**Kick-off: slim relay socket**

Panel builders want more interface relays in each cabinet. They need a slim DIN rail socket for one plug-in changeover relay, with five wire terminals (two coil, three load) and a lamp that shows coil voltage.

**It must fit**
- 35 mm hat rail to EN 60715, sockets side by side at 6.2 mm pitch.
- Relay body 28 x 5 mm, 15 mm high. Five pins, 3.5 mm long and 0.5 mm thick, spaced 3.78, 11.34, 5.04 and 5.04 mm from the coil end, in one row 1.1 mm off the body's centre line.
- Our bridging comb: 6.2 mm pitch, flat teeth 0.8 x 2 mm and 5 mm long, for both coil terminals, the common and the normally open contact.
- Our clip-on marker tag, 6 mm wide.

**Targets**
- At most 105 mm across the rail, 85 mm high from the foot without relay, and 30 g.
- Load 6 A, 250 V AC. Coil supply 12 to 24 V, AC or DC, either polarity.
- Coil to load: 6 mm clearance, 8 mm creepage. Between load terminals: 3 mm clearance.
- Wire 0.5 to 2.5 mm², solid or stranded, without ferrules. No retightening. A 2.5 mm² wire bears a 50 N pull. The only tool is a flat screwdriver, blade up to 3.5 mm.
- The relay stays in whichever way the cabinet is mounted. With neighbours in place, a finger lifts it 3 mm or more with at most 20 N.
- Snaps on the rail by hand; the screwdriver frees it with at most 30 N.
- Cabinet air -40 to +70 °C. A 12 mm test finger reaches nothing live.

We plan 500,000 a year. This is a cheap product bought by the boxful, so every piece and every assembly motion counts.

We have a toolroom, presses, plating, turning, moulding, welding and soldering lines, and automated assembly. Regular suppliers cover castings, extrusions, springs, screws, circuit boards and electronic parts.

# The design

**What the brief comes down to**

Width rules everything. At 6.2 mm pitch, two skins of 0.8 mm leave a room 4.6 mm wide. All the metal must stand edgewise in it. Three load cases matter: 6 A through the thinnest metal at 70 °C, a 50 N pull on a wire, and a 20 N finger on whatever ejects the relay.

**1. Five terminals on two staircases**

Five terminals in a row beside the relay need 5 x 12 = 60 mm of face. The bay and its towers take 44 mm, and four comb slots with cheeks about 24 mm. That makes 128 mm against 105 allowed. Stacking all five at one end at 19.4 mm each needs 97 mm against 85 high.

So the three load terminals step down one end and the two coil terminals the other. Each step is 19.4 mm down and 9 mm out, with its face tilted 35° towards the fitter. The result is 94.5 mm long.

**2. A tray and a flat cover**

Two equal half shells would give channels only 2.3 mm deep, and the 4.4 mm wide bars would tip out before closing. A tray 4.6 mm deep inside holds every piece upright as it is laid in from one side.

The cover has twelve hooks, two round pegs and a flat peg at each terminal. A hook leg 0.7 mm thick at its root and 3.65 mm long bends 0.35 mm over its catch: at most 1.5 x 0.7 x 0.35 / 3.65² = 2.8% strain. Unfilled flame-retardant PA6 bears that; a glass-filled grade would be at risk. Tray and cover are both PA6 V0.

**3. A clamp that never needs retightening**

Screws loosen as strands settle. A simple push-in leaf wants ferrules on stranded wire. I choose a loop spring whose window hooks over the end of the current bar and draws the wire against it. The force closes inside the metal, so creeping plastic cannot relax it.

- The strip is 301 stainless, 0.45 x 4.4 mm, in its hardest temper. Both legs narrow to 2.2 mm, so they share the bending with the loop.
- The blade enters a 3 x 3.6 mm hole and wedges behind the spring's back. A post inside the loop stops the window after 2.4 mm. That leaves 2.35 mm beside the bar for stranded 2.5 mm² wire, which is 2.3 mm across.
- At the post I estimate 1600 MPa against a yield near 1700. Any set must be measured on samples.

**4. Carrying 6 A in narrow metal**

The bars are tinned brass C260, 0.8 x 4.4 mm. In a load bar the thinnest place is the notch over its relay contact: 0.8 x 2.2 = 1.76 mm², so 6 / 1.76 = 3.4 A/mm².

The contacts are phosphor bronze, 0.3 mm thick, with two leaves round each pin. The comb contacts have the same leaves set wider for the 0.8 mm teeth. A tab 0.3 x 2 mm is spot welded to the bar. It carries 6 / 0.6 = 10 A/mm², but over only about 2 mm, with the bar beside it to take the heat.

**5. Keeping coil and load apart**

A full-height rib separates the halves. From contact 12 to the edge of the coil board is 8.4 mm in a straight line, and further along surfaces. Neighbouring load contacts stand 5.04 - 1.8 = 3.2 mm apart. Bar 12 runs beside the foot, so the cover carries a skirt that laps the seam there.

**6. Getting a relay out of a full row**

Relays 5 mm wide at 6.2 mm pitch leave 1.2 mm between them, too little for fingers. A wire bail would hold the relay but not lift it. One lever does both: its head hooks over the relay and its toe lies underneath.

Pushed outward, it turns 16° and lifts the relay about 3.5 mm. The pins pass the contact throats by only 3.5 - 2.2 = 1.3 mm, so they come free. A leaf on the lever clicks over a ridge in the tray and holds it open or shut in any position.

Five contacts with two leaves at about 2 N and friction 0.3 resist with 6 N. The finger needs 6 x 14 / 21 = 4 N plus the detent. The lever is PA6-GF30 V0 for stiffness, and its head also takes the marker tag.

**7. Holding a rail that varies in width**

The recess is 35.4 mm wide. A fixed hook reaches 1.3 mm in from one end and a sliding latch 2.3 mm in from the other. The latch travels 2.6 mm, so its nose clears the recess.

A hook arm moulded on the tray would have to bend that far in unfilled nylon, which creeps more at 70 °C than a glass-filled grade. A steel spring adds a piece to handle. So the latch is separate, in PA6-GF30 V0, with its hairpin spring moulded on. A 45° slope behind the nose wedges the rail tight.

**8. Any polarity, AC or DC**

An FR4 board, 0.8 mm thick, joins the coil bars, the coil contacts and the lamp. Four diodes form a bridge, a 10 µF capacitor carries the coil through the zeros of AC, and 5.6 kΩ feeds the lamp. These parts, which the program leaves out, face the tray floor, where there is 3.1 mm of room.

**Making it at 500,000 a year**

- Tray: injection moulded, with slides for the wire, tool and pin holes. It wants thin even walls, 0.6° draft, and windows under the catches.
- Cover, lever, latch: injection moulded in two plates, plus one slide for the lever's groove. Profiles are drawn across the width.
- Bars: progressive die, then tinned. One thickness, with inner bend radius equal to it.
- Springs: punched, then formed. Inner radius is about four thicknesses.
- Contacts: progressive die from tinned strip. Weld tabs stand clear of the leaves for the electrodes.
- Bought: 3 mm green LED with formed leads, diodes, capacitor, resistor. The board is etched and populated in panels.

**Assembly**

1. Weld three pin contacts and four comb contacts to their bars.
2. Squeeze each spring and hook it over its bar.
3. Solder the coil bars, coil contacts and lamp to the board in a jig.
4. Lay the three load bars in the tray, then the coil side.
5. Drop in the lever. Press in the latch; a ramp preloads its spring by 0.7 mm.
6. Press on the cover. Test continuity, lamp and insulation.

**Check against the brief**

- Pitch 6.2 mm: met at nominal size, with nothing to spare. Moulding must stay on the thin side.
- Rail, relay and comb: met. The 35.4 mm recess takes the rail's 35 + 0.3 mm, the 28.4 x 5.2 mm bay takes the 28 x 5 mm relay, and a 5 mm tooth passes its contact's throat, 1.4 + 2.2 = 3.6 mm down.
- Tag: 6 mm fits the pitch, and the lever's head has undercut horns to hold it, but their fit has to be checked against the tag's drawing.
- Size: met, 94.5 mm across the rail and 75.7 mm high with the lever at its highest, against 105 and 85.
- Mass: met, about 25 g against 30.
- 6 A at 70 °C: to be tested, above all at the weld tabs.
- Coil to load: met, 8.4 mm against 6 and 8. In an empty socket contact 12 can shift 0.4 mm, which leaves 8.0 mm, so the board's copper must stop short of its edge. Between load terminals: met with a relay in, 3.2 mm, as its pins centre the contacts. In an empty socket the play in the bars' channels lets the contacts come slightly closer than 3 mm in a straight line, but the walls of their 2.6 mm wide cells stand between. With both contacts against their walls, air leads 0.2 mm from a weld tab to the slot for the lever's toe, 5.04 - 2.6 = 2.44 mm across the walls and 0.4 mm down to the next contact: 3.04 mm. That leaves next to nothing for moulding tolerance, so the first trays must be measured there.
- 12 to 24 V, AC or DC: to be tested. On 24 V AC the capacitor lifts the coil to an estimated 28 V; at 12 V DC the bridge leaves it 12 - 1.4 = 10.6 V. No usual coil spans both, so a 12 V and a 24 V relay must each be checked against its coil data at 70 °C.
- Lamp: dim at 12 V DC, (12 - 1.4 - 2) / 5600 = 1.5 mA. A smaller resistor would run hotter at 24 V; this one's pads may already reach 108 °C in 70 °C air. So the LED must change to a high-efficiency type that shows clearly at 1.5 mA.
- Wire range: met at nominal size. Stranded 2.5 mm² has only 0.05 mm to spare, and needs the blade levered slightly, not just pushed home. The stronger spring called for below must also open wider.
- No retightening: to be tested. Creeping plastic cannot loosen the closed metal loop, but a set in the spring could.
- 50 N pull: missed on friction alone, and the bite is to be tested. At friction 0.3 the spring's 19 N holds only about 2 x 0.3 x 19 = 11 N, so the window edge must bite and stay sharp. Before release the clamp needs a stronger spring, of thicker strip on a longer loop, and samples that hold 50 N, as a wire that slips out may carry 250 V. That takes some of the length and height still free, and a harder push on the blade.
- Screwdriver: met at nominal size. The hole narrows from 3.6 to 3.56 mm, so a 3.5 mm blade has little to spare.
- Relay retention in any position: to be tested.
- Relay lift: met, about 3.5 mm against 3. Finger force: about 4 N plus the detent by sum, to be tested. If a relay jams, 20 N brings the toe's root to about 120 MPa, near the strength of moist material, so the toe needs a thicker root or a stronger grade.
- Rail release: about 7 N of spring force plus friction; the 30 N limit is to be tested. Snapping on by hand: to be tested.
- Test finger: met. It is too thick to pass the 5 mm funnel, where metal starts 2.9 mm down, or the pin holes and toe slot of an empty bay, at most 2.1 mm wide.
- -40 °C: hooks and detent to be tested.
- Cost: not costed. The 25 pieces, the board's six small parts, the end plates and the assembly still have to be priced.

One limit remains. The bars' clamp ends lie about 2 mm from the side face, so the last socket at either end of a row wants an end plate. On every socket it would break the 6.2 mm pitch, so each box holds two loose ones, moulded flat in PA6 V0 to the tray's outline, 1.5 mm thick. They hang on the rail by the same fixed hook, and the row's end brackets clamp them against the sockets. That puts 2 + 1.5 = 3.5 mm between the clamp ends and a bracket. The model shows a single socket without these plates, and still has the weaker spring of 0.45 mm strip.

design.py (build123d, millimetres) builds the pieces and their assembly, and ends with product, the parts list, where each made piece names the folder of its shop programs. Its other words: bodies: what moves as one, the first standing still; joins: how the copies of a body hold; joints: a tree, each at 0 in the pose drawn; holds_by: the pair that keeps a setting, or hand, or load; flexible: thin and springy; stops: copies that meet at the end of a range; followers: pushed along until they touch; order: each copy with the way it comes from, and how far; show: about six seconds of the product at work; limbs: a latch, tab or flap that bends as part of its piece; yearly: how many are made in a year; spec: the ratings, loads, sizes and flows of such a product; tools: tool points with their payload.

FILE: design.py
"""Slim DIN rail relay socket with five spring clamps, 6 A 250 V, lying on its side.

x runs from the load end to the coil end, y from the bay floor to the rail, z across the width.
"""
from functools import cache
from math import cos, radians

from build123d import *


# Shell
WIDTH, SKIN, WALL, DRAFT, PLAY, SEAM_GAP = 6.2, 0.8, 0.7, 0.6, 0.1, 0.15
LOW, MID, RIM = SKIN + PLAY, WIDTH / 2, WIDTH - SKIN
FOOT_Y, TOWER_X, TOWER_Y = 54.9, 22, -15.5
RAIL_X, RAIL_W, RAIL_Y, LIP_SLOT, HOOK = -19.7, 35.4, 51.4, 1.2, 1.3  # DIN foot for the EN 60715 35 mm rail
RAIL_END, LIP_Y, HOOK_NECK = RAIL_X + RAIL_W, RAIL_Y + LIP_SLOT, 2.2
LOAD_LIP, COIL_LIP, LOAD_TOP = -12.2, 13.7, -15.3  # the towers' lips guide the relay
EAVE = [(-TOWER_X, -13.5), (-19.1, -14.1), (-19.1, -14.4)]
HEEL_X, SPUR_X, SPUR_Y, TREAD = 33.7, 39.2, 43.8, 0.2  # each step stands by the tread before its terminal's nose
KEY_X, KEY_L, KEY_H = 4.5, 3.8, 0.35  # the bay floor keys into the cover
BARRIER = [(6.5, 0), (6.5, 44.5), (4.5, 46.5), (4.5, RAIL_Y)]  # parts coil from load
PEGS, PEG_D, PEG_L, PEG_GRIP = [(-16, 31), (3.2, 42)], 1.6, 3, 0.06  # the cover's pegs, pressed into the tray

# Bay for the slim 28 x 5 x 15 relay, pins at 3.78, 11.34, 5.04 and 5.04
BAY_X, BAY_L, BAY_W, PIN_Z = 1.2, 28.4, 5.2, 2
COIL_PITCH, LOAD_PITCH, PIN_SPAN = 3.78, 5.04, 25.2
LOAD_PINS = [BAY_X - PIN_SPAN / 2 + i * LOAD_PITCH for i in range(3)]  # 14, 11, 12
COIL_PINS = [BAY_X + PIN_SPAN / 2 - i * COIL_PITCH for i in range(2)]
MOUTH_W, MOUTH_H, MOUTH_L = 1.7, 2.1, 0.35

# Terminals for wire to 2.5 mm2 (IEC 60999-1: 1.9 across if solid, 2.3 if flexible): u along the sloping face, v inward
FACE_X, FACE_STEP, TIER, FACE_ANGLE, FACE_L = 24.3, 9, 19.4, 35, 12
WIRE_U, FUNNEL_D, THROAT_D, NOSE_V = 8, 5, 2.6, 2.8
TOOL_U, TOOL_W, TOOL_H, TOOL_V, BLADE_U = 0.15, 3, 3.6, 1.6, 0.25
SEAM = [(0.3, TOOL_V), (5.2, TOOL_V), (6.7, NOSE_V), (13, NOSE_V), (13, -1), (0, -1)]
JAMB_U, FLANK_U, WIRE_ROOM_U = 3.2, FACE_L - WALL, 9.5
POCKET = [(BLADE_U, TOOL_V), (JAMB_U, TOOL_V), (JAMB_U, NOSE_V), (FLANK_U, NOSE_V), (FLANK_U, 6.7), (WIRE_ROOM_U, 6.7),
          (WIRE_ROOM_U, 11.3), (8.4, 12.5), (6.4, 12.5), (6.4, 13.9), (BLADE_U, 13.9)]  # for spring, blade and 10 of bare wire
LEDGE_H, LEDGE_W, LEDGE_L = 0.6, 1, 4.8  # low ribs in tray and cover that back the bars and the latch

# Slots for the jumper comb, whose flat teeth are 0.8 x 2 and 5 long
SLOT_X, SLOT_Y, SLOT_STEP, SLOT_ANGLE, SLOT_W = 22.4, 19.7, 9.5, -20, 3
LUG_AT, LUG_L, LUG_T = 2.8, 3.3, 1.5

# Current bars
BAR_T, BAR_W, BAR_R, BAR_U, CHANNEL, LEAD_IN = 0.8, 4.4, 0.8, 6.4, 1.1, 0.2
TIP_W, TIP_V, SHOULDER_V, TAIL_W, TAIL_X, SEAT_L = 2.4, NOSE_V + PLAY, 5.4, 1, 11.4, 1.8
RIB_V, RIB_W, RIB_L, RIB_H = 7.2, 0.8, 2.4, 0.25  # embossed across the bar, it bites into the wire
PILOT_D, PILOT_AT = 1.5, 13  # the die's pilot hole lies beyond the wire's end
A2_X, A2_Y, NC_X, NC_FOOT, NC_Y, PAST_COMB = 22, 27.8, -33.2, 53, 47.3, 10  # where the bars turn

# Loop springs
SPRING_T, SPRING_W, SPRING_R, TONGUE_W = 0.45, 4.4, 2.1, 2.2
SPRING_LEAN, SPRING_SET = 10.5, 2.5  # degrees: the back as fitted, and how much wider the free loop stands
STOP_AT, STOP_L, STOP_T, STOP_ANGLE = (3.3, 9.5), 6.4, 1.3, 87.5  # the post in the loop ends its travel at 2.4
BITE = 0.05  # resting leg and window edge stand closer than the bar is thick
REST_U, WINDOW_V, LOOP_V = BAR_U - (BAR_T + SPRING_T) / 2 + BITE, 3.7, 11.2
ARCH = 0.35  # the resting leg stands off the bar between tongue and loop, and flexes too
WAISTS = [[(v, SPRING_W / 2), (v + 1, TONGUE_W / 2), (8.8, TONGUE_W / 2), (13.3, SPRING_W / 2)]
          for v in (4.4, 6.4)]  # v and half width along the resting leg and the back
WINDOW_U, WINDOW_L, WINDOW_W = BAR_U + BAR_T / 2 - BITE, 4.3, TIP_W + 2 * PLAY
SHUTTER_U, SHUTTER_L, SHUTTER_W = 8.8, 1.4, 1.4  # the window leg's tapered end shuts the wire's throat

# Contacts for the relay's pins and the comb's teeth
LEAF_T, LEAF_W, LEAF_R, CONTACT_END = 0.3, 2.2, 0.75, 7.6
LEAF = [(0.7, 0.9), (0.17, 2.2), (LEAF_R, 4.1)]  # mouth, throat and shoulder
TAB_Y, TAB_H = 5.5, RIM - PLAY - PIN_Z
WELD_TAB = [(2, TAB_H)]  # it stands clear of both leaves, open to the electrodes
LAP_Y, LAP_L, LAP_W = 4.4, 3.5, TAB_H - LEAF_W / 2  # a load bar's end lies on its contact's edge, against the tab
CELL_W, CELL_END = 2.6, 11  # the load contacts float on their bars up to here, and centre on the pins
COMB_BACK, COMB_SPREAD = 1.4, 0.15
COMB_BAR = LEAF_R + COMB_SPREAD + (LEAF_T + BAR_T) / 2

# Walls of the cover that lap the seam where 250 V lies near it
SKIRT_T, SKIRT_Y, SKIRT_Z, SKIRT_OFF, BROW_T, BROW_Z, SHIELD_V = 0.7, 53.8, 2.4, 1.7, 0.6, 4.5, (1.9, 8.5)
SKIRT = [(-45.1, SKIRT_Y), (NC_X + SKIRT_OFF, SKIRT_Y), (NC_X + SKIRT_OFF, NC_Y + SKIRT_OFF), (3, NC_Y + SKIRT_OFF)]  # beside bar 12

# Board and lamp
BOARD_Z, BOARD_T = 3.9, 0.8
BOARD = [(8, 4), (16.2, 4), (16.2, -6), (21, -6), (21, 0.3), (19.2, 2.1), (19.2, 5.5), (15.3, 11),
         (15.3, 19), (13.1, 19), (13.1, 29.5), (8, 29.5)]
SOLDER_TAIL = [(1.6, BOARD_Z - PIN_Z), (TAIL_W, TAB_H)]  # the board lies on its shoulder
LED_X, LED_D, LED_L, LED_PROUD, LEAD_T, LEAD_PITCH, LEAD_Y = 18.6, 2.9, 4.6, 1.4, 0.5, 2.54, -4.4
LED_BASE = TOWER_Y - LED_PROUD + LED_L

PIVOT, PIVOT_D, HUB_R, TOE_Z, TAG_Y, AJAR, SWING = (-14.6, 2.2), 2, 1.6, 3.6, -16.7, 3, 16
ROOM_OUT, ROOM_IN = WALL - TOWER_X, BAY_X - BAY_L / 2 - WALL
ARM = [(-16.2, 2.2), (-13.9, 1), (-14, -4), (-14.7, -6.5), (-14.7, -16), (-16.7, -16), (-16.7, -14.5),
       (-16.35, -10), (-17.2, -2)]
BUTTRESSES = [[(ROOM_OUT, -13.3), (-20.1, -10.1), (-20.8, -9), (-20.8, -7.5), (ROOM_OUT, -7.5)],
              [(-14.65, TOWER_Y), (ROOM_IN, TOWER_Y), (ROOM_IN, -10), (-14.65, -10)]]  # stop it open and shut
HEAD = [(-20.3, -14.5), (-16.7, -15.3), (-14.7, -15.5), (-10.4, -15.7), (-10.3, -17.7), (-9.7, -19), (-9.8, -20.3),
        (-10.5, -20.3), (-10.7, -19.4), (-12.6, -19.4), (-13.4, -17.7), (-13, -17.4), (-12.9, TAG_Y), (-19.3, TAG_Y),
        (-19.2, -17.4), (-18.8, -17.7), (-19.7, -19.4), (-21.1, -19.4), (-21.3, -16.6), (-21.2, -15.6), (-20.6, -15.4)]
TOE = [(-14.6, 0.8), (-2.5, 0.6), (-2, 0.2), (-0.5, 0.2), (-0.2, 0.6), (-0.2, 2.4), (-6, 4.1), (-13, 4.1), (-14.6, 3.6)]
RELIEF, RELIEF_Z = [(-12, -15.4), (-10, -17), (-10, -15.4)], MID + BAY_W / 2  # under the hook, for the rising relay
LEAF_ANGLE, DETENT_L, DETENT_W, DETENT_Z, DETENT_H = 12.5, 7.8, 1, 2.7, 0.3  # a leaf behind the hub clicks over a ridge

# Rail latch
REACH, TRAVEL, WEB_Z, LATCH_Y, LATCH_END = 2.3, 2.6, 2.8, FOOT_Y - PLAY, 38.6
GUIDE, GUIDE_L, GUIDE_W = (27.5, 50.4), 9, 4.2
FRAME_Y = 2 * GUIDE[1] - LATCH_Y
BOW_X, BOW_Y, BOW_R, BOW_T, BOW_END, BOW_ANGLE = 14.6, 33.2, 1.4, 1.8, 50.4, 88  # hairpin spring
NECK_T, WEDGE = 1.2, 1.5
PRELOAD, SEAT_T, SEAT_Y = 0.7, 1.6, 48.8  # its free leg is drawn unbent into its seat, in line with the guide

# Cover hooks: the window over each barb, the way the barb points, the window's width and length
WINDOWS = [(20.8, -9, 0, 2, 1), (16.5, -9, 180, 2, 1), (-14.1, -8.8, -90, 1, 2), (-20.3, -8.8, -90, 1, 2),
           (21.1, 3.3, FACE_ANGLE, 2, 0.8), (-21.1, 3.3, 180 - FACE_ANGLE, 2, 0.8), (KEY_X, 1.2, -90, 2, 1), (27.5, 50.7, 90, 2, 1)]
NOTCHES = [(x, y - 0.25, 90, 2, 1) for x, y in [(-41.1, FOOT_Y), (-28, FOOT_Y), (-10.6, RAIL_Y), (6.6, RAIL_Y), (35.7, SPUR_Y)]]
HOOKS = WINDOWS + NOTCHES[1:]  # the notch at terminal 12 is blind
LEG_T, BARB, BARB_Z, CATCH_Z, CATCH_L = 0.6, 0.4, 1.75, 1.85, 1.05

LOAD_BARS, COIL_BARS = ("14", "11", "12"), ("A1", "A2")
PLACES = {n: (end, k) for end, names in ((Rot(Y=180), LOAD_BARS), (Rot(Y=0), COIL_BARS)) for k, n in enumerate(names)}
FACES = {n: end * Pos(FACE_X + k * FACE_STEP, k * TIER) * Rot(Z=FACE_ANGLE) for n, (end, k) in PLACES.items()}
SLOTS = {n: end * Pos(SLOT_X + k * SLOT_STEP, SLOT_Y + k * TIER) * Rot(Z=SLOT_ANGLE)
         for n, (end, k) in PLACES.items() if n != "12"}
COMBS = {n: slot * Pos(-COMB_BACK, 0) * Rot(Z=90) * Rot(Y=180) for n, slot in SLOTS.items()}
LUGS = [slot * Pos(LUG_AT, 0) * Rot(Z=turn) * Pos(0, SLOT_W / 2)
        for n, slot in SLOTS.items() for turn in (0, 180) if (n, turn) != ("A2", 0)]
UP = (Align.CENTER, Align.CENTER, Align.MIN)
AHEAD = (Align.MIN, Align.CENTER, Align.MIN)


def at(frame, u, v):
    return (frame * Pos(u, v)).position


def meet(a, b, c, d):
    """Where the line through a and b crosses the line through c and d."""
    return a + (b - a) * ((c - a).cross(d - c).Z / (b - a).cross(d - c).Z)


def drafted(sketch, start, end):
    """The sketch raised from one height to another, narrowing by the draft."""
    solids = [Solid.extrude(Pos(Z=start) * face, (0, 0, end - start)) for face in sketch.faces()]
    neutral = Plane((0, 0, start), z_dir=(0, 0, end - start))
    return [s.draft([f for f in s.faces() if abs(f.normal_at().Z) < 0.5], neutral, DRAFT) for s in solids]


def band(line, width):
    """A strip of that width along a centre line."""
    with BuildSketch() as strip:
        trace(line.edges(), width)
    return strip.sketch


def rib(points, width):
    return Face(Wire.make_polygon(points, close=False).offset_2d(width / 2))


def hook_frame(x, y, way, _, length):
    """On the front of a hook's leg, with x along its barb."""
    return Pos(x, y) * Rot(Z=way) * Pos(-length / 2, 0)


def nose_root(face):
    return face * Rot(Z=-FACE_ANGLE) * Pos(TOWER_X - FACE_X, 0)


def stairs(names):
    """The outline of one end's terminals and comb slots, from its tower toward the rail."""
    points = []
    for name in names:
        face, step = FACES[name], min((PLACES[name][1] + 1) * TIER - TREAD, FOOT_Y)
        flank, level = (at(face, FACE_L, 0.7), at(face, FACE_L, 9)), (Vector(0, step), Vector(1, step))
        points += [at(nose_root(face), 0, -TREAD), nose_root(face).position, at(face, 0, 0), at(face, FACE_L - 0.5, 0), flank[0]]
        if name in SLOTS:
            near, far = ((at(SLOTS[name], 0, b), at(SLOTS[name], 1, b)) for b in (-SLOT_W / 2, SLOT_W / 2))
            points += [meet(*flank, *near), near[0], far[0], meet(*far, *level)]
        else:
            points.append(meet(*flank, *level))
    return [(p.X, p.Y) for p in points]


@cache
def outline():
    coil, load = stairs(COIL_BARS), stairs(LOAD_BARS)
    with BuildSketch() as side:
        Polygon(*EAVE, (ROOM_IN, LOAD_TOP), (LOAD_LIP, LOAD_TOP), (LOAD_LIP, 0),
                (COIL_LIP, 0), (COIL_LIP, TOWER_Y), (TOWER_X, TOWER_Y), *coil[1:],
                (SPUR_X, 2 * TIER - TREAD), (SPUR_X, SPUR_Y), (HEEL_X, SPUR_Y), (HEEL_X, FOOT_Y),
                (RAIL_END + 0.5, FOOT_Y), (RAIL_END, FOOT_Y - 0.7), (RAIL_END, RAIL_Y), (RAIL_X, RAIL_Y), (RAIL_X, LIP_Y),
                (RAIL_X + HOOK, LIP_Y), (RAIL_X + HOOK, LIP_Y + 0.9), (RAIL_X + 0.2, FOOT_Y), *load[:0:-1], align=None)
        mouths = [Vector(p) for p in coil[8::9] + load[8::9]]
        fillet([v for v in side.vertices() if Vector(v) in mouths], 1.5)
    return side.sketch


@cache
def noses(gap):
    """The terminal faces stand to the full width, and the cover steps round them."""
    with BuildSketch() as plan:
        for face in FACES.values():
            corner = nose_root(face)
            add(Face(Wire.make_polygon([at(corner, 0, -1), at(corner, 0, 1.5), *(at(face, *p) for p in SEAM)])))
        if gap:
            offset(amount=-gap, kind=Kind.INTERSECTION)
    return plan.sketch


def bar_path(name):
    """From the clamp, along the comb's contact or the foot, to the pin contact or the board."""
    clamp = at(FACES[name], BAR_U, TIP_V), at(FACES[name], BAR_U, LOOP_V)
    x, end = LOAD_PINS[PLACES[name][1]] + LEAF_R - (LEAF_T + BAR_T) / 2, TAIL_X - TAIL_W / 2
    run = [at(SLOTS[name], -s, -COMB_BAR) if name in SLOTS else Vector(s, NC_FOOT) for s in (0, PAST_COMB)]
    turn_x = {"14": x, "11": run[1].X, "12": NC_X, "A1": end, "A2": A2_X}[name]
    turn = meet(*run, Vector(turn_x, 0), Vector(turn_x, 1))
    rest = {"14": [(x, LAP_Y)], "11": [(x, turn.Y), (x, LAP_Y)], "12": [(NC_X, NC_Y), (x, NC_Y), (x, LAP_Y)],
            "A1": [], "A2": [(A2_X, A2_Y), (end, A2_Y)]}[name]
    return [(p.X, p.Y) for p in (clamp[0], meet(*clamp, *run), turn)] + rest


def bar_end(name):
    """On a bar's last end, with x back along the bar."""
    before, end = map(Vector, bar_path(name)[-2:])
    return Plane(end, before - end, (0, 0, 1)).location


@cache
def bar_line(name):
    with BuildLine() as line:
        FilletPolyline(*bar_path(name), radius=BAR_R + BAR_T / 2)
    return line.wire()


def pilot(name):
    """On a bar's pilot hole, with z through the bar."""
    line = bar_line(name)
    way = line % (PILOT_AT / line.length)
    return Plane(line @ (PILOT_AT / line.length), way, (way.Y, -way.X, 0))


def spring_line():
    """Resting leg along the bar, loop, back, and the window leg across the bar's tip."""
    rest = FilletPolyline((REST_U, TIP_V), (REST_U, WINDOW_V), (REST_U - ARCH, SHOULDER_V), (REST_U - BITE, LOOP_V), radius=SPRING_R)
    loop = JernArc(rest @ 1, rest % 1, SPRING_R, 180 - SPRING_LEAN + (rest % 1).get_angle(Vector(0, 1)))
    back = PolarLine(loop @ 1, (loop.arc_center.Y - WINDOW_V - SPRING_R) / cos(radians(SPRING_LEAN)), direction=loop % 1)
    knee = JernArc(back @ 1, back % 1, SPRING_R, 90 + SPRING_LEAN)
    return Wire([*rest.edges(), loop, back, knee, Line(knee @ 1, (SHUTTER_U, WINDOW_V))])


def contact_line(spread):
    """Two leaves behind a flared mouth, which stand 0.37 closer than pin or tooth is thick, and press with 2 N each."""
    radius = LEAF_R + spread
    root = CONTACT_END - radius - LEAF_T / 2
    with BuildLine() as line:
        FilletPolyline(*[(x + spread, y) for x, y in LEAF], (radius, root), radius=LEAF_R)
        mirror(about=Plane.YZ)
        CenterArc((0, root), radius, 0, 180)
    return line.wire()


BAR_TAILS = [at(bar_end(n), TAIL_W / 2, 0) for n in COIL_BARS]
CONTACT_TAILS = [(x + LEAF_R, TAB_Y) for x in COIL_PINS]
LED_TAILS = [(LED_X, LEAD_Y + i * LEAD_PITCH) for i in range(2)]
BOARD_HOLES = [(BAR_TAILS, 1.6), (CONTACT_TAILS, 1.3), (LED_TAILS, 1)]


def bay():
    with BuildSketch() as plan:
        with Locations((BAY_X, 0)):
            Rectangle(BAY_L, 20, align=(Align.CENTER, Align.MAX))
    return plan.sketch


def board_plan():
    with BuildSketch() as plan:
        Polygon(*BOARD, align=None)
        fillet(plan.vertices(), 1)
    return plan.sketch


def rooms():
    # Spring pockets, bar channels and contact cells, and the coring between their walls
    with BuildSketch() as cells:
        with Locations(*FACES.values()):
            Polygon(*POCKET, align=None)
        with Locations(*[(x, WALL) for x in LOAD_PINS]):
            Rectangle(CELL_W, CELL_END - WALL, align=(Align.CENTER, Align.MIN))
        with Locations(*[(x, WALL) for x in COIL_PINS]):
            Trapezoid(CELL_W, CONTACT_END + 2 * PLAY - WALL, 87, align=(Align.CENTER, Align.MIN))
        with Locations(*[slot * Pos(-WALL, CELL_W / 2) for slot in SLOTS.values()]):
            Rectangle(COMB_BACK + CONTACT_END + 2 * PLAY - WALL, (CELL_W + BAR_T) / 2 + COMB_BAR, align=Align.MAX)
    with BuildSketch() as plan:
        add(outline() - bay())
        offset(amount=-WALL, kind=Kind.INTERSECTION)
        offset(cells.sketch, WALL, kind=Kind.INTERSECTION, mode=Mode.SUBTRACT)
        with Locations((sum(COIL_PINS) / 2, 0)):
            Rectangle(COIL_PITCH, CONTACT_END + 2 * PLAY + WALL, align=(Align.CENTER, Align.MIN), mode=Mode.SUBTRACT)
        add([rib(BARRIER, WALL), *(rib(bar_path(n), CHANNEL + 2 * WALL) for n in FACES)], mode=Mode.SUBTRACT)
        with Locations(*LUGS):
            Rectangle(2 * LUG_AT + 0.8, 2 * (LUG_T + PLAY + WALL), mode=Mode.SUBTRACT)
        with Locations(*[face * Pos(BLADE_U - WALL, 0) for face in FACES.values()]):
            Rectangle(FACE_L, NOSE_V, align=Align.MIN, mode=Mode.SUBTRACT)
        add(noses(0), mode=Mode.SUBTRACT)
        add(plan.faces().filter_by(lambda f: f.area > 2.5), mode=Mode.REPLACE)
        add([cells.sketch, *(band(bar_line(n), CHANNEL) for n in FACES)])
        with Locations(*[bar_path(n)[-1] for n in COIL_BARS]):
            Circle(CHANNEL / 2)
        with Locations(*[(x, MOUTH_L) for x in LOAD_PINS + COIL_PINS]):  # the pins' way behind their funnels
            Rectangle(CHANNEL, WALL, align=(Align.CENTER, Align.MIN))
        Polygon((ROOM_OUT, TOWER_Y), (ROOM_IN, TOWER_Y), (ROOM_IN, WALL), (-12, WALL), (-12, 4.2), (-17, 4.2),
                (ROOM_OUT, 0), align=None)  # the lever's room
        for buttress in BUTTRESSES:
            Polygon(*buttress, align=None, mode=Mode.SUBTRACT)
        with Locations((RAIL_X, RAIL_Y - WALL)):  # the fixed rail hook is solid
            Rectangle(2 * HOOK_NECK, FOOT_Y - RAIL_Y + WALL, align=(Align.CENTER, Align.MIN), mode=Mode.SUBTRACT)
        with Locations((LED_X, LED_BASE + 2 * PLAY)), GridLocations(4, 0, 2, 1):  # two ribs behind the lamp's flange
            Rectangle(2.2, WALL, align=(Align.CENTER, Align.MIN), mode=Mode.SUBTRACT)
        with Locations((SKIRT[0][0], FOOT_Y - WALL)):  # room for the cover's skirt
            Rectangle(SKIRT[1][0] - SKIRT[0][0], FOOT_Y - WALL - NC_FOOT, align=(Align.MIN, Align.MAX))
    return plan.sketch


def entries(name):
    """A terminal's wire funnel and tool hole."""
    mouth = Plane(Pos(Z=MID) * FACES[name] * Rot(X=-90))
    with BuildPart() as holes:
        with Locations(mouth.location * Pos(WIRE_U, 0)):
            Cone(FUNNEL_D / 2, THROAT_D / 2, NOSE_V + PLAY, align=UP)
        for v, narrower in ((0, 0), (TOOL_V + PLAY, 0.32)):  # one wall leans, and leads the blade behind the spring
            with BuildSketch(mouth.offset(v)), Locations((TOOL_U, 0)):
                Rectangle(TOOL_W - narrower, TOOL_H - narrower / 8, align=(Align.MIN, Align.CENTER))
        loft(ruled=True)
    return holes.part


def pin_holes(pins):
    """Funnels in the bay floor lead the relay's pins in."""
    with BuildPart() as hole:
        with BuildSketch(Plane.XZ.offset(PLAY / 2)), Locations((0, PIN_Z)):
            Rectangle(MOUTH_W, MOUTH_H)
        extrude(amount=-MOUTH_L - 1.5 * PLAY, taper=46)
    return [Pos(x, 0) * hole.part for x in pins]


def lamp_gap(play):
    # The lamp drops into a notch, which a tongue of the cover shuts
    with BuildPart() as gap:
        with BuildSketch(Plane.XZ.offset(-TOWER_Y)), Locations((LED_X, MID)):
            Rectangle(LED_D + play, RIM - MID, align=(Align.CENTER, Align.MIN))
            Circle(LED_D / 2 + PLAY, mode=Mode.ADD if play > 0 else Mode.SUBTRACT)
        extrude(amount=-WALL - max(play, 0))
    return gap.part


def over_barbs(hooks, start, end, low, high):
    """A block at each hook, from start to end along its barb and as wide as its window."""
    return [hook_frame(*h) * Pos(start, -h[3] / 2, low) * Solid.make_box((end or h[4]) - start, h[3], high - low) for h in hooks]


def catch_holes():
    # Windows in the tray's floor, through which the catches are moulded
    return over_barbs(HOOKS, 0, CATCH_L, 0, CATCH_Z)


@cache
def hook(width):
    # A leg of the cover with its barb
    with BuildPart() as leg:
        with BuildSketch(Plane.XZ):
            Polygon((-LEG_T - PLAY, RIM), (-LEG_T, LOW), (0, LOW), (BARB, BARB_Z - 0.2), (BARB, BARB_Z),
                    (0, BARB_Z), (0, RIM), align=None)
        extrude(amount=(width - PLAY) / 2, both=True)
    return leg.part


def ledges():
    # They take the screwdriver's push on each bar, and the rail's push close behind the latch's ramp
    with BuildSketch() as plan:
        with Locations(*[face * Pos(BAR_U + CHANNEL / 2, SHOULDER_V) for face in FACES.values()]):
            Rectangle(LEDGE_W, LEDGE_L, align=Align.MIN)
        with Locations((RAIL_END + PLAY, LIP_Y - PLAY)):
            Rectangle(LEDGE_L + 1, LEDGE_W, align=(Align.MIN, Align.MAX))
    return plan.sketch


def lead_in(name):
    # The mouth of a bar's channel is chamfered
    line = bar_line(name)
    way = line % 0
    with BuildPart() as chamfers:
        with BuildSketch(Plane(line @ 0, (-way.Y, way.X, 0), way)):
            Polygon((0, 0), (0, -3 * LEAD_IN), (BAR_T / 2, -3 * LEAD_IN), (CHANNEL / 2 + LEAD_IN, 0), align=None)
            mirror(about=Plane.YZ)
        sweep(path=line)
    return Pos(Z=RIM) * chamfers.part


def key(play):
    with BuildPart() as block, Locations((KEY_X, WALL / 2, RIM)):
        Box(KEY_L + 2 * play, WALL + 2 * play, KEY_H + play / 2, align=UP)
    return block.part


def shield(play):
    # Beside the window at terminal 14 the cover forms the upper half of the pocket's wall
    with BuildSketch() as plan:
        with Locations(FACES["14"] * Pos(BLADE_U - WALL / 2, sum(SHIELD_V) / 2)):
            Rectangle(WALL + 2 * play, SHIELD_V[1] - SHIELD_V[0] + 2 * play)
    return plan.sketch


def detent_ridge():
    # The lever's leaf lies on one side of it when shut, and on the other when open
    top = DETENT_Z + DETENT_H
    with BuildPart() as ridge:
        with BuildSketch(Plane.XZ.offset(-DETENT_L)):
            Polygon((-0.75, SKIN), (0.75, SKIN), (0.7, DETENT_Z - 0.05), (0.25, top), (-0.25, top), (-0.7, DETENT_Z - 0.05), align=None)
        extrude(amount=1)
    return Pos(PIVOT) * Rot(Z=LEAF_ANGLE - (AJAR + SWING) / 2) * ridge.part


def spring_seat():
    # Its ramp bends the latch's spring aside as the latch goes in
    with BuildPart() as seat:
        with BuildSketch(Plane.XZ.offset(-SEAT_Y)), Locations((BOW_X - BOW_R - PRELOAD, 0)):
            Polygon((0, SKIN), (SEAT_T, SKIN), (SEAT_T - 0.05, RIM), (PRELOAD + 0.2, RIM), (0.03, 3.7), align=None)
        extrude(amount=SEAT_Y - RAIL_Y + WALL / 2)
    return seat.part


def make_housing():
    with BuildPart() as tray:
        add(drafted(outline(), RIM, 0))
        add(drafted(outline() & noses(SEAM_GAP), RIM, WIDTH))
        add(drafted(rooms(), RIM, SKIN), mode=Mode.SUBTRACT)
        add([lead_in(name) for name in FACES], mode=Mode.SUBTRACT)
        add(drafted(bay(), RIM, MID - BAY_W / 2), mode=Mode.SUBTRACT)
        with BuildSketch(mode=Mode.PRIVATE) as gaps:  # for the latch, the cover's lugs and the comb's teeth
            with Locations((RAIL_END - 0.2, 45)):
                Rectangle(20, 11, align=Align.MIN)
            with Locations(*LUGS):
                Rectangle(LUG_L + 2 * SEAM_GAP, 2 * (LUG_T + SEAM_GAP))
            with Locations(*SLOTS.values()):
                Rectangle(3 * WALL, CHANNEL)
        add(drafted(gaps.sketch, RIM, SKIN) + drafted(shield(PLAY), RIM, MID), mode=Mode.SUBTRACT)
        with BuildSketch(mode=Mode.PRIVATE) as posts:  # latch guide, peg bosses and overbend stops
            with Locations(GUIDE):
                Rectangle(GUIDE_L, GUIDE_W)
                with Locations((0, -0.3)):
                    Rectangle(GUIDE_L - 2, 2.2, mode=Mode.SUBTRACT)
            with Locations(*PEGS):
                Circle(PEG_D / 2 + SKIN)
            with Locations(*[face * Pos(STOP_AT) for face in FACES.values()]):
                SlotOverall(STOP_L, STOP_T, rotation=STOP_ANGLE)
        add([*drafted(posts.sketch, SKIN, RIM - PLAY), *drafted(ledges(), SKIN, SKIN + LEDGE_H), detent_ridge(), spring_seat()])
        with BuildSketch(mode=Mode.PRIVATE) as bores, Locations(*PEGS):
            Circle(PEG_D / 2)
        add(drafted(bores.sketch, RIM, SKIN), mode=Mode.SUBTRACT)
        with BuildSketch(Plane.XY.offset(BOARD_Z)):  # the board lies on the ribs
            add(board_plan())
            offset(amount=0.15)
        with BuildSketch(Plane.XY.offset(TOE_Z - PLAY)):  # slot for the lever's toe
            Polygon((-14, -PLAY), (0.1, -PLAY), (0.1, 4.3), (-14, 4.3), align=None)
        extrude(amount=WIDTH, mode=Mode.SUBTRACT)
        add(key(0))
        add(over_barbs(WINDOWS, PLAY / 2, CATCH_L, CATCH_Z, CATCH_Z + 1))  # catches for the cover's hooks
        add([*catch_holes(), *pin_holes(LOAD_PINS + COIL_PINS), lamp_gap(2 * PLAY), *map(entries, FACES)], mode=Mode.SUBTRACT)
        with Locations(PIVOT):
            Cylinder(PIVOT_D / 2, SKIN, align=UP, mode=Mode.SUBTRACT)
    return tray.part


def comb_notches():
    """A ramped notch in each cheek holds the comb."""
    inward = [at(lug, 0, 1) - lug.position for lug in LUGS]
    with BuildPart() as notches:
        with BuildSketch(*[Plane(lug.position, way, (way.Y, -way.X, 0)) for lug, way in zip(LUGS, inward)]):
            Polygon((-0.1, 3.2), (0.9, 4.2), (0.9, WIDTH), (-0.1, WIDTH), align=None)
        extrude(amount=1.05, both=True)
    return notches.part


def cover_windows():
    return over_barbs(HOOKS, 0, None, BARB_Z, WIDTH) + over_barbs(NOTCHES[:1], 0, None, RIM, WIDTH)


def make_cover():
    skirt = FilletPolyline(*SKIRT, radius=SKIRT_T)
    with BuildPart() as cover:
        add(drafted(outline() - noses(0), RIM, WIDTH))
        add(drafted(bay(), RIM, MID + BAY_W / 2), mode=Mode.SUBTRACT)
        with BuildSketch(mode=Mode.PRIVATE) as lugs:  # cheeks of the comb slots
            with Locations(*LUGS):
                Rectangle(LUG_L, LUG_T, align=(Align.CENTER, Align.MIN))
        add([*drafted(lugs.sketch, RIM, LOW), *drafted(ledges(), RIM, RIM - LEDGE_H), lamp_gap(-PLAY)])
        with BuildSketch(mode=Mode.PRIVATE) as brows:  # they lap the seam behind each nose
            with Locations(*[face * Pos(JAMB_U, NOSE_V) for face in FACES.values()]):
                Rectangle(FLANK_U - JAMB_U - PLAY, BROW_T, align=Align.MIN)
        with BuildSketch(mode=Mode.PRIVATE) as pegs:  # two round ones, and a flat one at each terminal
            with Locations(*PEGS):
                Circle((PEG_D + PEG_GRIP) / 2)
            with Locations(*[face * Pos((WIRE_ROOM_U + WALL + FLANK_U) / 2, 8.6) for face in FACES.values()]):
                Rectangle(FLANK_U - WIRE_ROOM_U - WALL + PEG_GRIP, PEG_D)
        add([*drafted(brows.sketch, RIM, BROW_Z), *drafted(pegs.sketch, RIM, RIM - PEG_L),
             *drafted(band(skirt, SKIRT_T), RIM, SKIRT_Z), *drafted(shield(0), RIM, MID + PLAY)])
        add([key(PLAY), comb_notches(), *cover_windows()], mode=Mode.SUBTRACT)
        add([hook_frame(*h) * hook(h[3]) for h in HOOKS])
        with Locations(PIVOT):
            Cylinder(PIVOT_D / 2, WIDTH, align=UP, mode=Mode.SUBTRACT)
    return cover.part


def horn_groove():
    """The groove across the horns of the lever's head."""
    with BuildPart() as groove:
        with BuildSketch(Plane.XY.offset(TOE_Z)):
            Polygon((-22, -40), (-9, -40), (-9, -19.9), (-10.7, -19.9), (-10.9, -19), (-22, -19), align=None)
        extrude(amount=1)
    return groove.part


def hook_relief():
    with BuildSketch() as plan:
        Polygon(*RELIEF, align=None)
    return drafted(plan.sketch, 0, RELIEF_Z)


def make_lever():
    """The toe lies under the relay and the head hooks over it; a detent holds the lever shut or open.

    Pushed outward, the hook runs clear of the rising relay, and the toe lifts it 3.6.
    """
    with BuildSketch() as arm:
        Polygon(*ARM[::-1], align=None)
        with Locations(PIVOT):
            Circle(HUB_R)
    with BuildSketch() as head:
        Polygon(*HEAD[::-1], align=None)
        fillet(head.vertices().filter_by(lambda v: v.Y < TOWER_Y), 0.2)
        with Locations((-16.1, TAG_Y)), GridLocations(2.2, 0, 2, 1):  # ribs under the marker tag
            Rectangle(0.5, 0.5)
    with BuildPart() as lever:
        for sketch, margin in ((arm.sketch, LOW), (head.sketch, PLAY)):
            add(drafted(sketch, TOE_Z, margin) + drafted(sketch, TOE_Z, WIDTH - margin))
        with BuildSketch(Plane.XY.offset(TOE_Z)):
            Polygon(*TOE, align=None)
            fillet(vertices().group_by(Axis.Y)[0], 0.6)
        extrude(amount=RIM - PLAY - TOE_Z)
        with Locations((*PIVOT, MID)):
            Cylinder(PIVOT_D / 2 - PLAY, WIDTH - PLAY)
        with BuildSketch(Plane(Pos(PIVOT) * Rot(Z=LEAF_ANGLE) * Plane.XZ.location)):  # the detent's leaf
            Polygon((0, DETENT_Z), (DETENT_W / 2, DETENT_Z + DETENT_H), (DETENT_W / 2, TOE_Z), (0, TOE_Z), align=None)
            mirror(about=Plane.YZ)
        extrude(amount=-DETENT_L)
        add([horn_groove(), *hook_relief()], mode=Mode.SUBTRACT)
    return lever.part


def make_latch():
    nose, root, back = RAIL_END - REACH, BOW_X + BOW_R, GUIDE[0] + GUIDE_L / 2
    with BuildSketch() as plan:
        Polygon((nose, LIP_Y), (back, LIP_Y), (back, 53), (36.6, 53), (37.8, 50.7), (LATCH_END, 50.7),
                (LATCH_END, LATCH_Y), (RAIL_END, LATCH_Y), (nose, LIP_Y + 0.25), align=None)
        with Locations((GUIDE[0] - TRAVEL / 2, GUIDE[1])):  # the frame's ends stop on the guide
            Rectangle(GUIDE_L + TRAVEL + 3, LATCH_Y - FRAME_Y)
            Rectangle(GUIDE_L + TRAVEL, GUIDE_W + 2 * PLAY, mode=Mode.SUBTRACT)
    with BuildSketch() as hairpin:
        with Locations((BOW_X, BOW_Y)):
            Circle(BOW_R + BOW_T)
            Trapezoid(2 * (BOW_R + BOW_T), BOW_END - BOW_Y, BOW_ANGLE, align=(Align.CENTER, Align.MIN))
        with Locations((BOW_X, BOW_END)):
            SlotCenterToCenter(2 * (BOW_END - BOW_Y), 2 * BOW_R, rotation=90, mode=Mode.SUBTRACT)
    with BuildSketch() as neck:  # its slope wedges the rail's lip against the floor and into the fixed hook
        Polygon((root - WEDGE, LIP_Y + PLAY), (root, LIP_Y + PLAY - WEDGE), (root, BOW_END - 1), (root + NECK_T, BOW_END - 1),
                (root + NECK_T, LIP_Y + PLAY), align=None)
    with BuildPart() as latch:
        for sketch, margin in ((plan.sketch, LOW), (hairpin.sketch, LOW), (neck.sketch, LOW + LEDGE_H)):
            add(drafted(sketch, WEB_Z, margin) + drafted(sketch, WEB_Z, WIDTH - margin))
        with Locations(*[(back - GUIDE_L - TRAVEL + PLAY, LIP_Y + PLAY, z) for z in (LOW, WIDTH - LOW)]):
            Box(1.8, LEDGE_W + 4 * PLAY, 2 * LEDGE_H, align=(Align.MAX, Align.MAX, Align.CENTER),
                mode=Mode.SUBTRACT)  # the frame passes between the ledges
        with BuildSketch(mode=Mode.PRIVATE) as web:  # floor of the screwdriver pocket
            Polygon((back + 1, FRAME_Y), (HEEL_X + 0.3, FRAME_Y), (HEEL_X + 0.3, SPUR_Y + 0.4), (LATCH_END, SPUR_Y + 0.4),
                    (LATCH_END, 54), (back + 1, 54), align=None)
        add(drafted(web.sketch, WEB_Z, WEB_Z - 1.2))
    return latch.part


def make_bar(name):
    with BuildPart() as bar:
        with BuildSketch():
            add(band(bar_line(name), BAR_T))
        extrude(amount=BAR_W / 2, both=True)
        with Locations(FACES[name] * Pos(BAR_U, SHOULDER_V / 2)), Locations((0, 0, TIP_W), (0, 0, -TIP_W)):
            Box(2 * BAR_T, SHOULDER_V, TIP_W, mode=Mode.SUBTRACT)  # the tip passes the spring's window
        for side, mode in ((1, Mode.ADD), (-1, Mode.SUBTRACT)):  # the clamping rib
            with BuildSketch(Plane(FACES[name] * Pos(BAR_U + side * BAR_T / 2, RIB_V) * Plane.YZ.location)):
                Rectangle(RIB_W + 2 * RIB_H, RIB_L + 2 * RIB_H)
            extrude(amount=RIB_H, taper=45, mode=mode)
        with Locations(pilot(name)):
            Cylinder(PILOT_D / 2, 2 * BAR_T, mode=Mode.SUBTRACT)
        if name in COIL_BARS:  # the board lies in this notch, behind the solder tail
            with Locations(bar_end(name) * Pos(TAIL_W, 0, BOARD_Z - MID)):
                Box(SEAT_L, 2 * BAR_T, BAR_W, align=AHEAD, mode=Mode.SUBTRACT)
        else:  # the pin contact lies in this one
            with Locations(bar_end(name) * Pos(Z=-BAR_W / 2 - LAP_W)):
                Box(LAP_L, 2 * BAR_T, BAR_W, align=AHEAD, mode=Mode.SUBTRACT)
    return bar.part


def make_clamp_spring():
    """A blade behind its back opens the window; let go, the window's edge draws the wire against the bar.

    It presses solid wire of 0.5, 1.5 and 2.5 mm2 with 9, 14 and 19 N. Both legs taper from the loop,
    so that they share its bending evenly.
    """
    edges = spring_line().order_edges()
    with BuildPart() as spring:
        with BuildSketch():
            add(band(Wire(edges[4:]), SPRING_T))
        extrude(amount=SPRING_W / 2, both=True)
        with BuildSketch(Plane.XZ.offset(-WINDOW_V)):  # shutter and window
            with Locations((SHUTTER_U, 0)):
                Polygon((0, SHUTTER_W / 2), (0, SPRING_W / 2), (-SHUTTER_L, SPRING_W / 2), align=None)
            mirror(about=Plane.XZ)
            with Locations((WINDOW_U - WINDOW_L / 2, 0)):
                Rectangle(WINDOW_L, WINDOW_W)
        extrude(amount=SPRING_T, both=True, mode=Mode.SUBTRACT)
        for waist, way in zip(WAISTS, (1, -1)):
            with BuildSketch(Plane.YZ.offset(REST_U - SPRING_R)):
                Polygon(*waist, align=None)
                mirror(about=Plane.XZ)
            extrude(amount=way * 2 * SPRING_R, dir=(1, 0, 0), mode=Mode.SUBTRACT)
        with BuildSketch():  # the tongue passes the window
            add(band(Wire(edges[:4]), SPRING_T))
        extrude(amount=TONGUE_W / 2, both=True)
    return spring.part


def contact(spread, *tabs):
    """tabs: the width and height of each step of what stands on one leaf's edge."""
    with BuildPart() as leaves:
        with BuildSketch():
            add(band(contact_line(spread), LEAF_T))
        extrude(amount=LEAF_W / 2, both=True)
        with Locations((LEAF_R + spread, TAB_Y)):
            for width, height in tabs:
                Box(LEAF_T, width, height, align=UP)
    return leaves.part


def make_load_contact():
    return contact(0, *WELD_TAB)


def make_comb_contact():
    return contact(COMB_SPREAD, *WELD_TAB)


def make_coil_contact():
    return contact(0, *SOLDER_TAIL)


def make_board():
    with BuildPart() as board:
        with BuildSketch():
            add(board_plan())
            for tails, drill in BOARD_HOLES:
                with Locations(*tails):
                    Circle(drill / 2, mode=Mode.SUBTRACT)
        extrude(amount=BOARD_T)
    return board.part


def make_led():
    with BuildPart() as led:
        with Locations(Pos(0, LED_BASE) * Rot(X=90)):
            Cylinder(LED_D / 2, LED_L - LED_D / 2, align=UP)
            Cylinder(1.6, 1, align=UP)
            with Locations((0, 0, LED_L - LED_D / 2)):
                Sphere(LED_D / 2)
        for (_, y), z in zip(LED_TAILS, (LEAD_PITCH / 2, -LEAD_PITCH / 2)):  # formed leads
            with BuildSketch(Plane.YZ):
                with BuildLine():
                    FilletPolyline((LED_BASE - 0.5, z), (y, min(z, LEAD_T / 2)), (y, RIM - PLAY - MID), radius=LEAD_T)
                trace(line_width=LEAD_T)
            extrude(amount=LEAD_T / 2, both=True)
    return led.part

if __name__ == "__main__":
    spring = make_clamp_spring()
    load_contact, coil_contact, comb_contact = make_load_contact(), make_coil_contact(), make_comb_contact()
    assembly = Compound(children=[
        Location() * make_housing(),  # Housing-1
        Location() * make_cover(),  # Cover-1
        Pos(PIVOT) * Rot(Z=-AJAR) * Pos(PIVOT).inverse() * make_lever(),  # Lever-1
        Location() * make_latch(),  # Rail latch-1
        Pos(Z=MID) * make_bar("14"),  # Bar 14-1
        Pos(Z=MID) * make_bar("11"),  # Bar 11-1
        Pos(Z=MID) * make_bar("12"),  # Bar 12-1
        Pos(Z=MID) * make_bar("A1"),  # Bar A1-1
        Pos(Z=MID) * make_bar("A2"),  # Bar A2-1
        *[Pos(Z=MID) * face * spring for face in FACES.values()],  # Clamp spring
        *[Pos(x, 0, PIN_Z) * load_contact for x in LOAD_PINS],  # Load contact
        *[Pos(x, 0, PIN_Z) * coil_contact for x in COIL_PINS],  # Coil contact
        *[Pos(Z=MID) * place * Pos(Z=PIN_Z - MID) * comb_contact for place in COMBS.values()],  # Comb contact
        Pos(Z=BOARD_Z) * make_board(),  # Board-1
        Pos(LED_X, 0, MID) * make_led(),  # LED-1
    ])

GREY, BLACK = "#b9bdb8 plastic", "#1c1e24 plastic"
BARS = [f"Bar {n}-1" for n in FACES]
COMB_CONTACTS = {f"Bar {n}-1": f"Comb contact-{i}" for i, n in enumerate(SLOTS, 1)}
FROM_ABOVE, FROM_BELOW = ({"from": [0, 0, way], "travel": 10} for way in (1, -1))
product = {
    "name": "Slim DIN rail relay socket",
    "yearly": 500000,
    "pieces": {
        "Housing": {"folder": "housing", "material": "PA6 V0", "finish": GREY},
        "Cover": {"folder": "cover", "material": "PA6 V0", "finish": GREY},
        "Lever": {"folder": "lever", "material": "PA6-GF30 V0", "finish": BLACK},
        "Rail latch": {"folder": "latch", "material": "PA6-GF30 V0", "finish": BLACK},
        **{f"Bar {n}": {"folder": f"bar_{n.lower()}", "material": "brass C260", "finish": "tin"} for n in FACES},
        # The strip is 301 in its hardest spring temper, 1.4310 +C1900 to EN 10151
        "Clamp spring": {"folder": "clamp_spring", "material": "stainless spring steel 301", "finish": "stainless steel", "flexible": True},
        "Load contact": {"folder": "load_contact", "material": "phosphor bronze", "finish": "tin", "flexible": True},
        "Coil contact": {"folder": "coil_contact", "material": "phosphor bronze", "finish": "tin", "flexible": True},
        "Comb contact": {"folder": "comb_contact", "material": "phosphor bronze", "finish": "tin", "flexible": True},
        "Board": {"folder": "board", "material": "FR4", "finish": "green"},
        "LED": {"bought": "green 3 mm LED with formed leads, 2 V 20 mA", "finish": "#0c5a22 plastic", "material": "epoxy", "grams": 0.15},
    },
    "bodies": {"frame": ["Housing-1"], "lever": ["Lever-1"], "latch": ["Rail latch-1"]},
    "joins": [
        ["Cover-1", "Housing-1", "snap"], ["Cover-1", "Housing-1", "press"],  # hooks and pegs
        *[[f"Clamp spring-{i}", bar, "clamp"] for i, bar in enumerate(BARS, 1)],
        *[[f"Load contact-{i}", bar, "weld"] for i, bar in enumerate(BARS[:3], 1)],  # spot welds on the tabs
        *[[copy, bar, "weld"] for bar, copy in COMB_CONTACTS.items()],
        *[[copy, "Board-1", "solder"] for copy in (*BARS[3:], "Coil contact-1", "Coil contact-2", "LED-1")],  # selective soldering
    ],
    # The five clamps move too: a screwdriver opens each window 2.4, and a post in the loop stops it
    "joints": [
        {"name": "eject", "type": "hinge", "on": "frame", "moves": "lever", "at": [*PIVOT, MID], "axis": [0, 0, -1],
         "range": [-AJAR, SWING - AJAR], "holds_by": ["detent leaf", "Housing-1"]},
        {"name": "release", "type": "slide", "on": "frame", "moves": "latch", "at": [*GUIDE, MID], "axis": [1, 0, 0],
         "range": [0, TRAVEL]},
    ],
    "stops": [
        *[{"joint": "eject", "at": end, "between": ["Lever-1", "Housing-1"]} for end in (-AJAR, SWING - AJAR)],
        *[{"joint": "release", "at": end, "between": ["Rail latch-1", "Housing-1"]} for end in (0, TRAVEL)],
    ],
    "limbs": [
        {"name": "latch arm", "of": "Rail latch-1", "box": [[BOW_X - 4, BOW_Y, 0], [BOW_X, BOW_END + PLAY, WIDTH]],
         "at": [BOW_X - BOW_R - BOW_T / 2, BOW_Y, MID], "axis": [0, 0, 1], "range": [0, 13]},
        {"name": "detent leaf", "of": "Lever-1", "box": [[PIVOT[0] - 3, PIVOT[1] + HUB_R, 0], [PIVOT[0] + 0.2, PIVOT[1] + DETENT_L, TOE_Z]],
         "at": [PIVOT[0] - 0.4, PIVOT[1] + HUB_R, MID], "axis": [1, 0, 0], "range": [0, 3.5]},
    ],
    "followers": [{"joint": limb, "between": [limb, "Housing-1"], "toward": -1} for limb in ("latch arm", "detent leaf")],
    "order": [
        *[{"group": bar, "steps": [
            {"put": [bar]},
            *([{"put": [f"Load contact-{i}"], "from": [1, 0, 0], "travel": 4}] if n in LOAD_BARS else []),
            *([{"put": [COMB_CONTACTS[bar]], "from": list(at(SLOTS[n], 0, 1) - SLOTS[n].position), "travel": 4}] if n in SLOTS else []),
            # The loop is squeezed until its window passes over its own tongue and the bar's tip
            {"put": [f"Clamp spring-{i}"], "from": list(FACES[n].position - at(FACES[n], 0, 1)), "travel": 14}]}
          for i, (bar, n) in enumerate(zip(BARS, FACES), 1)],
        # The coil side is soldered in a jig, away from the tray
        {"group": "coil side", "steps": [{"put": ["Board-1"]}, *[{"put": ["@" + bar], **FROM_BELOW} for bar in BARS[3:]],
                                         {"put": ["Coil contact-1", "Coil contact-2", "LED-1"], **FROM_BELOW}]},
        {"put": ["Housing-1"]},
        *[{"put": ["@" + group], **FROM_ABOVE} for group in (*BARS[:3], "coil side")],
        *[{"put": [copy], **FROM_ABOVE} for copy in ("Lever-1", "Rail latch-1", "Cover-1")],
    ],
    "show": [
        {"move": {"release": TRAVEL}, "seconds": 0.8}, {"move": {"release": 0}, "seconds": 0.4},
        {"move": {"eject": -AJAR}, "seconds": 0.6}, {"light": True, "seconds": 1.5}, {"light": False, "seconds": 0.3},
        {"move": {"eject": SWING - AJAR}, "seconds": 1.4}, {"move": {"eject": 0}, "seconds": 1},
    ],
    "spec": {
        # Ratings are the load side's, 1 kA behind an outside 6 A fuse; coil side and lamp take 12 to 24 V AC or DC
        # The 6 kV holds from the load to coil and rail; between its terminals and to the foot it is 4 kV
        "size": [94.5, 75.4, WIDTH], "grams": 25, "volts": 250, "amps": 6, "hz": 50, "ka": 1, "bil_kv": 6, "watts_lost": 0.4, "ip": 20,
        "mates": [["Housing-1", "DIN foot", [RAIL_X + RAIL_W / 2, RAIL_Y, MID], [0, 1, 0]],
                  ["Housing-1", "slim relay bay 28x5", [BAY_X, 0, MID], [0, -1, 0]],
                  # Window edge and rib bite into the wire, and a pull draws the loop tighter
                  *[[bar, "spring clamp for 2.5 mm2 wire"] for bar in BARS],
                  *[[f"Bar {n}-1", "jumper slot at 6.2 pitch"] for n in SLOTS]],
        # With the latch drawn back, the socket first rocks about the fixed hook and then lifts off
        "swap": {"pull": [0, -1, 0], "grip": "Housing-1", "release": "release", "live": False, "tools": True},
        "loads": [{"joint": "eject", "newtons": 20}, {"joint": "release", "newtons": 30}],
    },
}
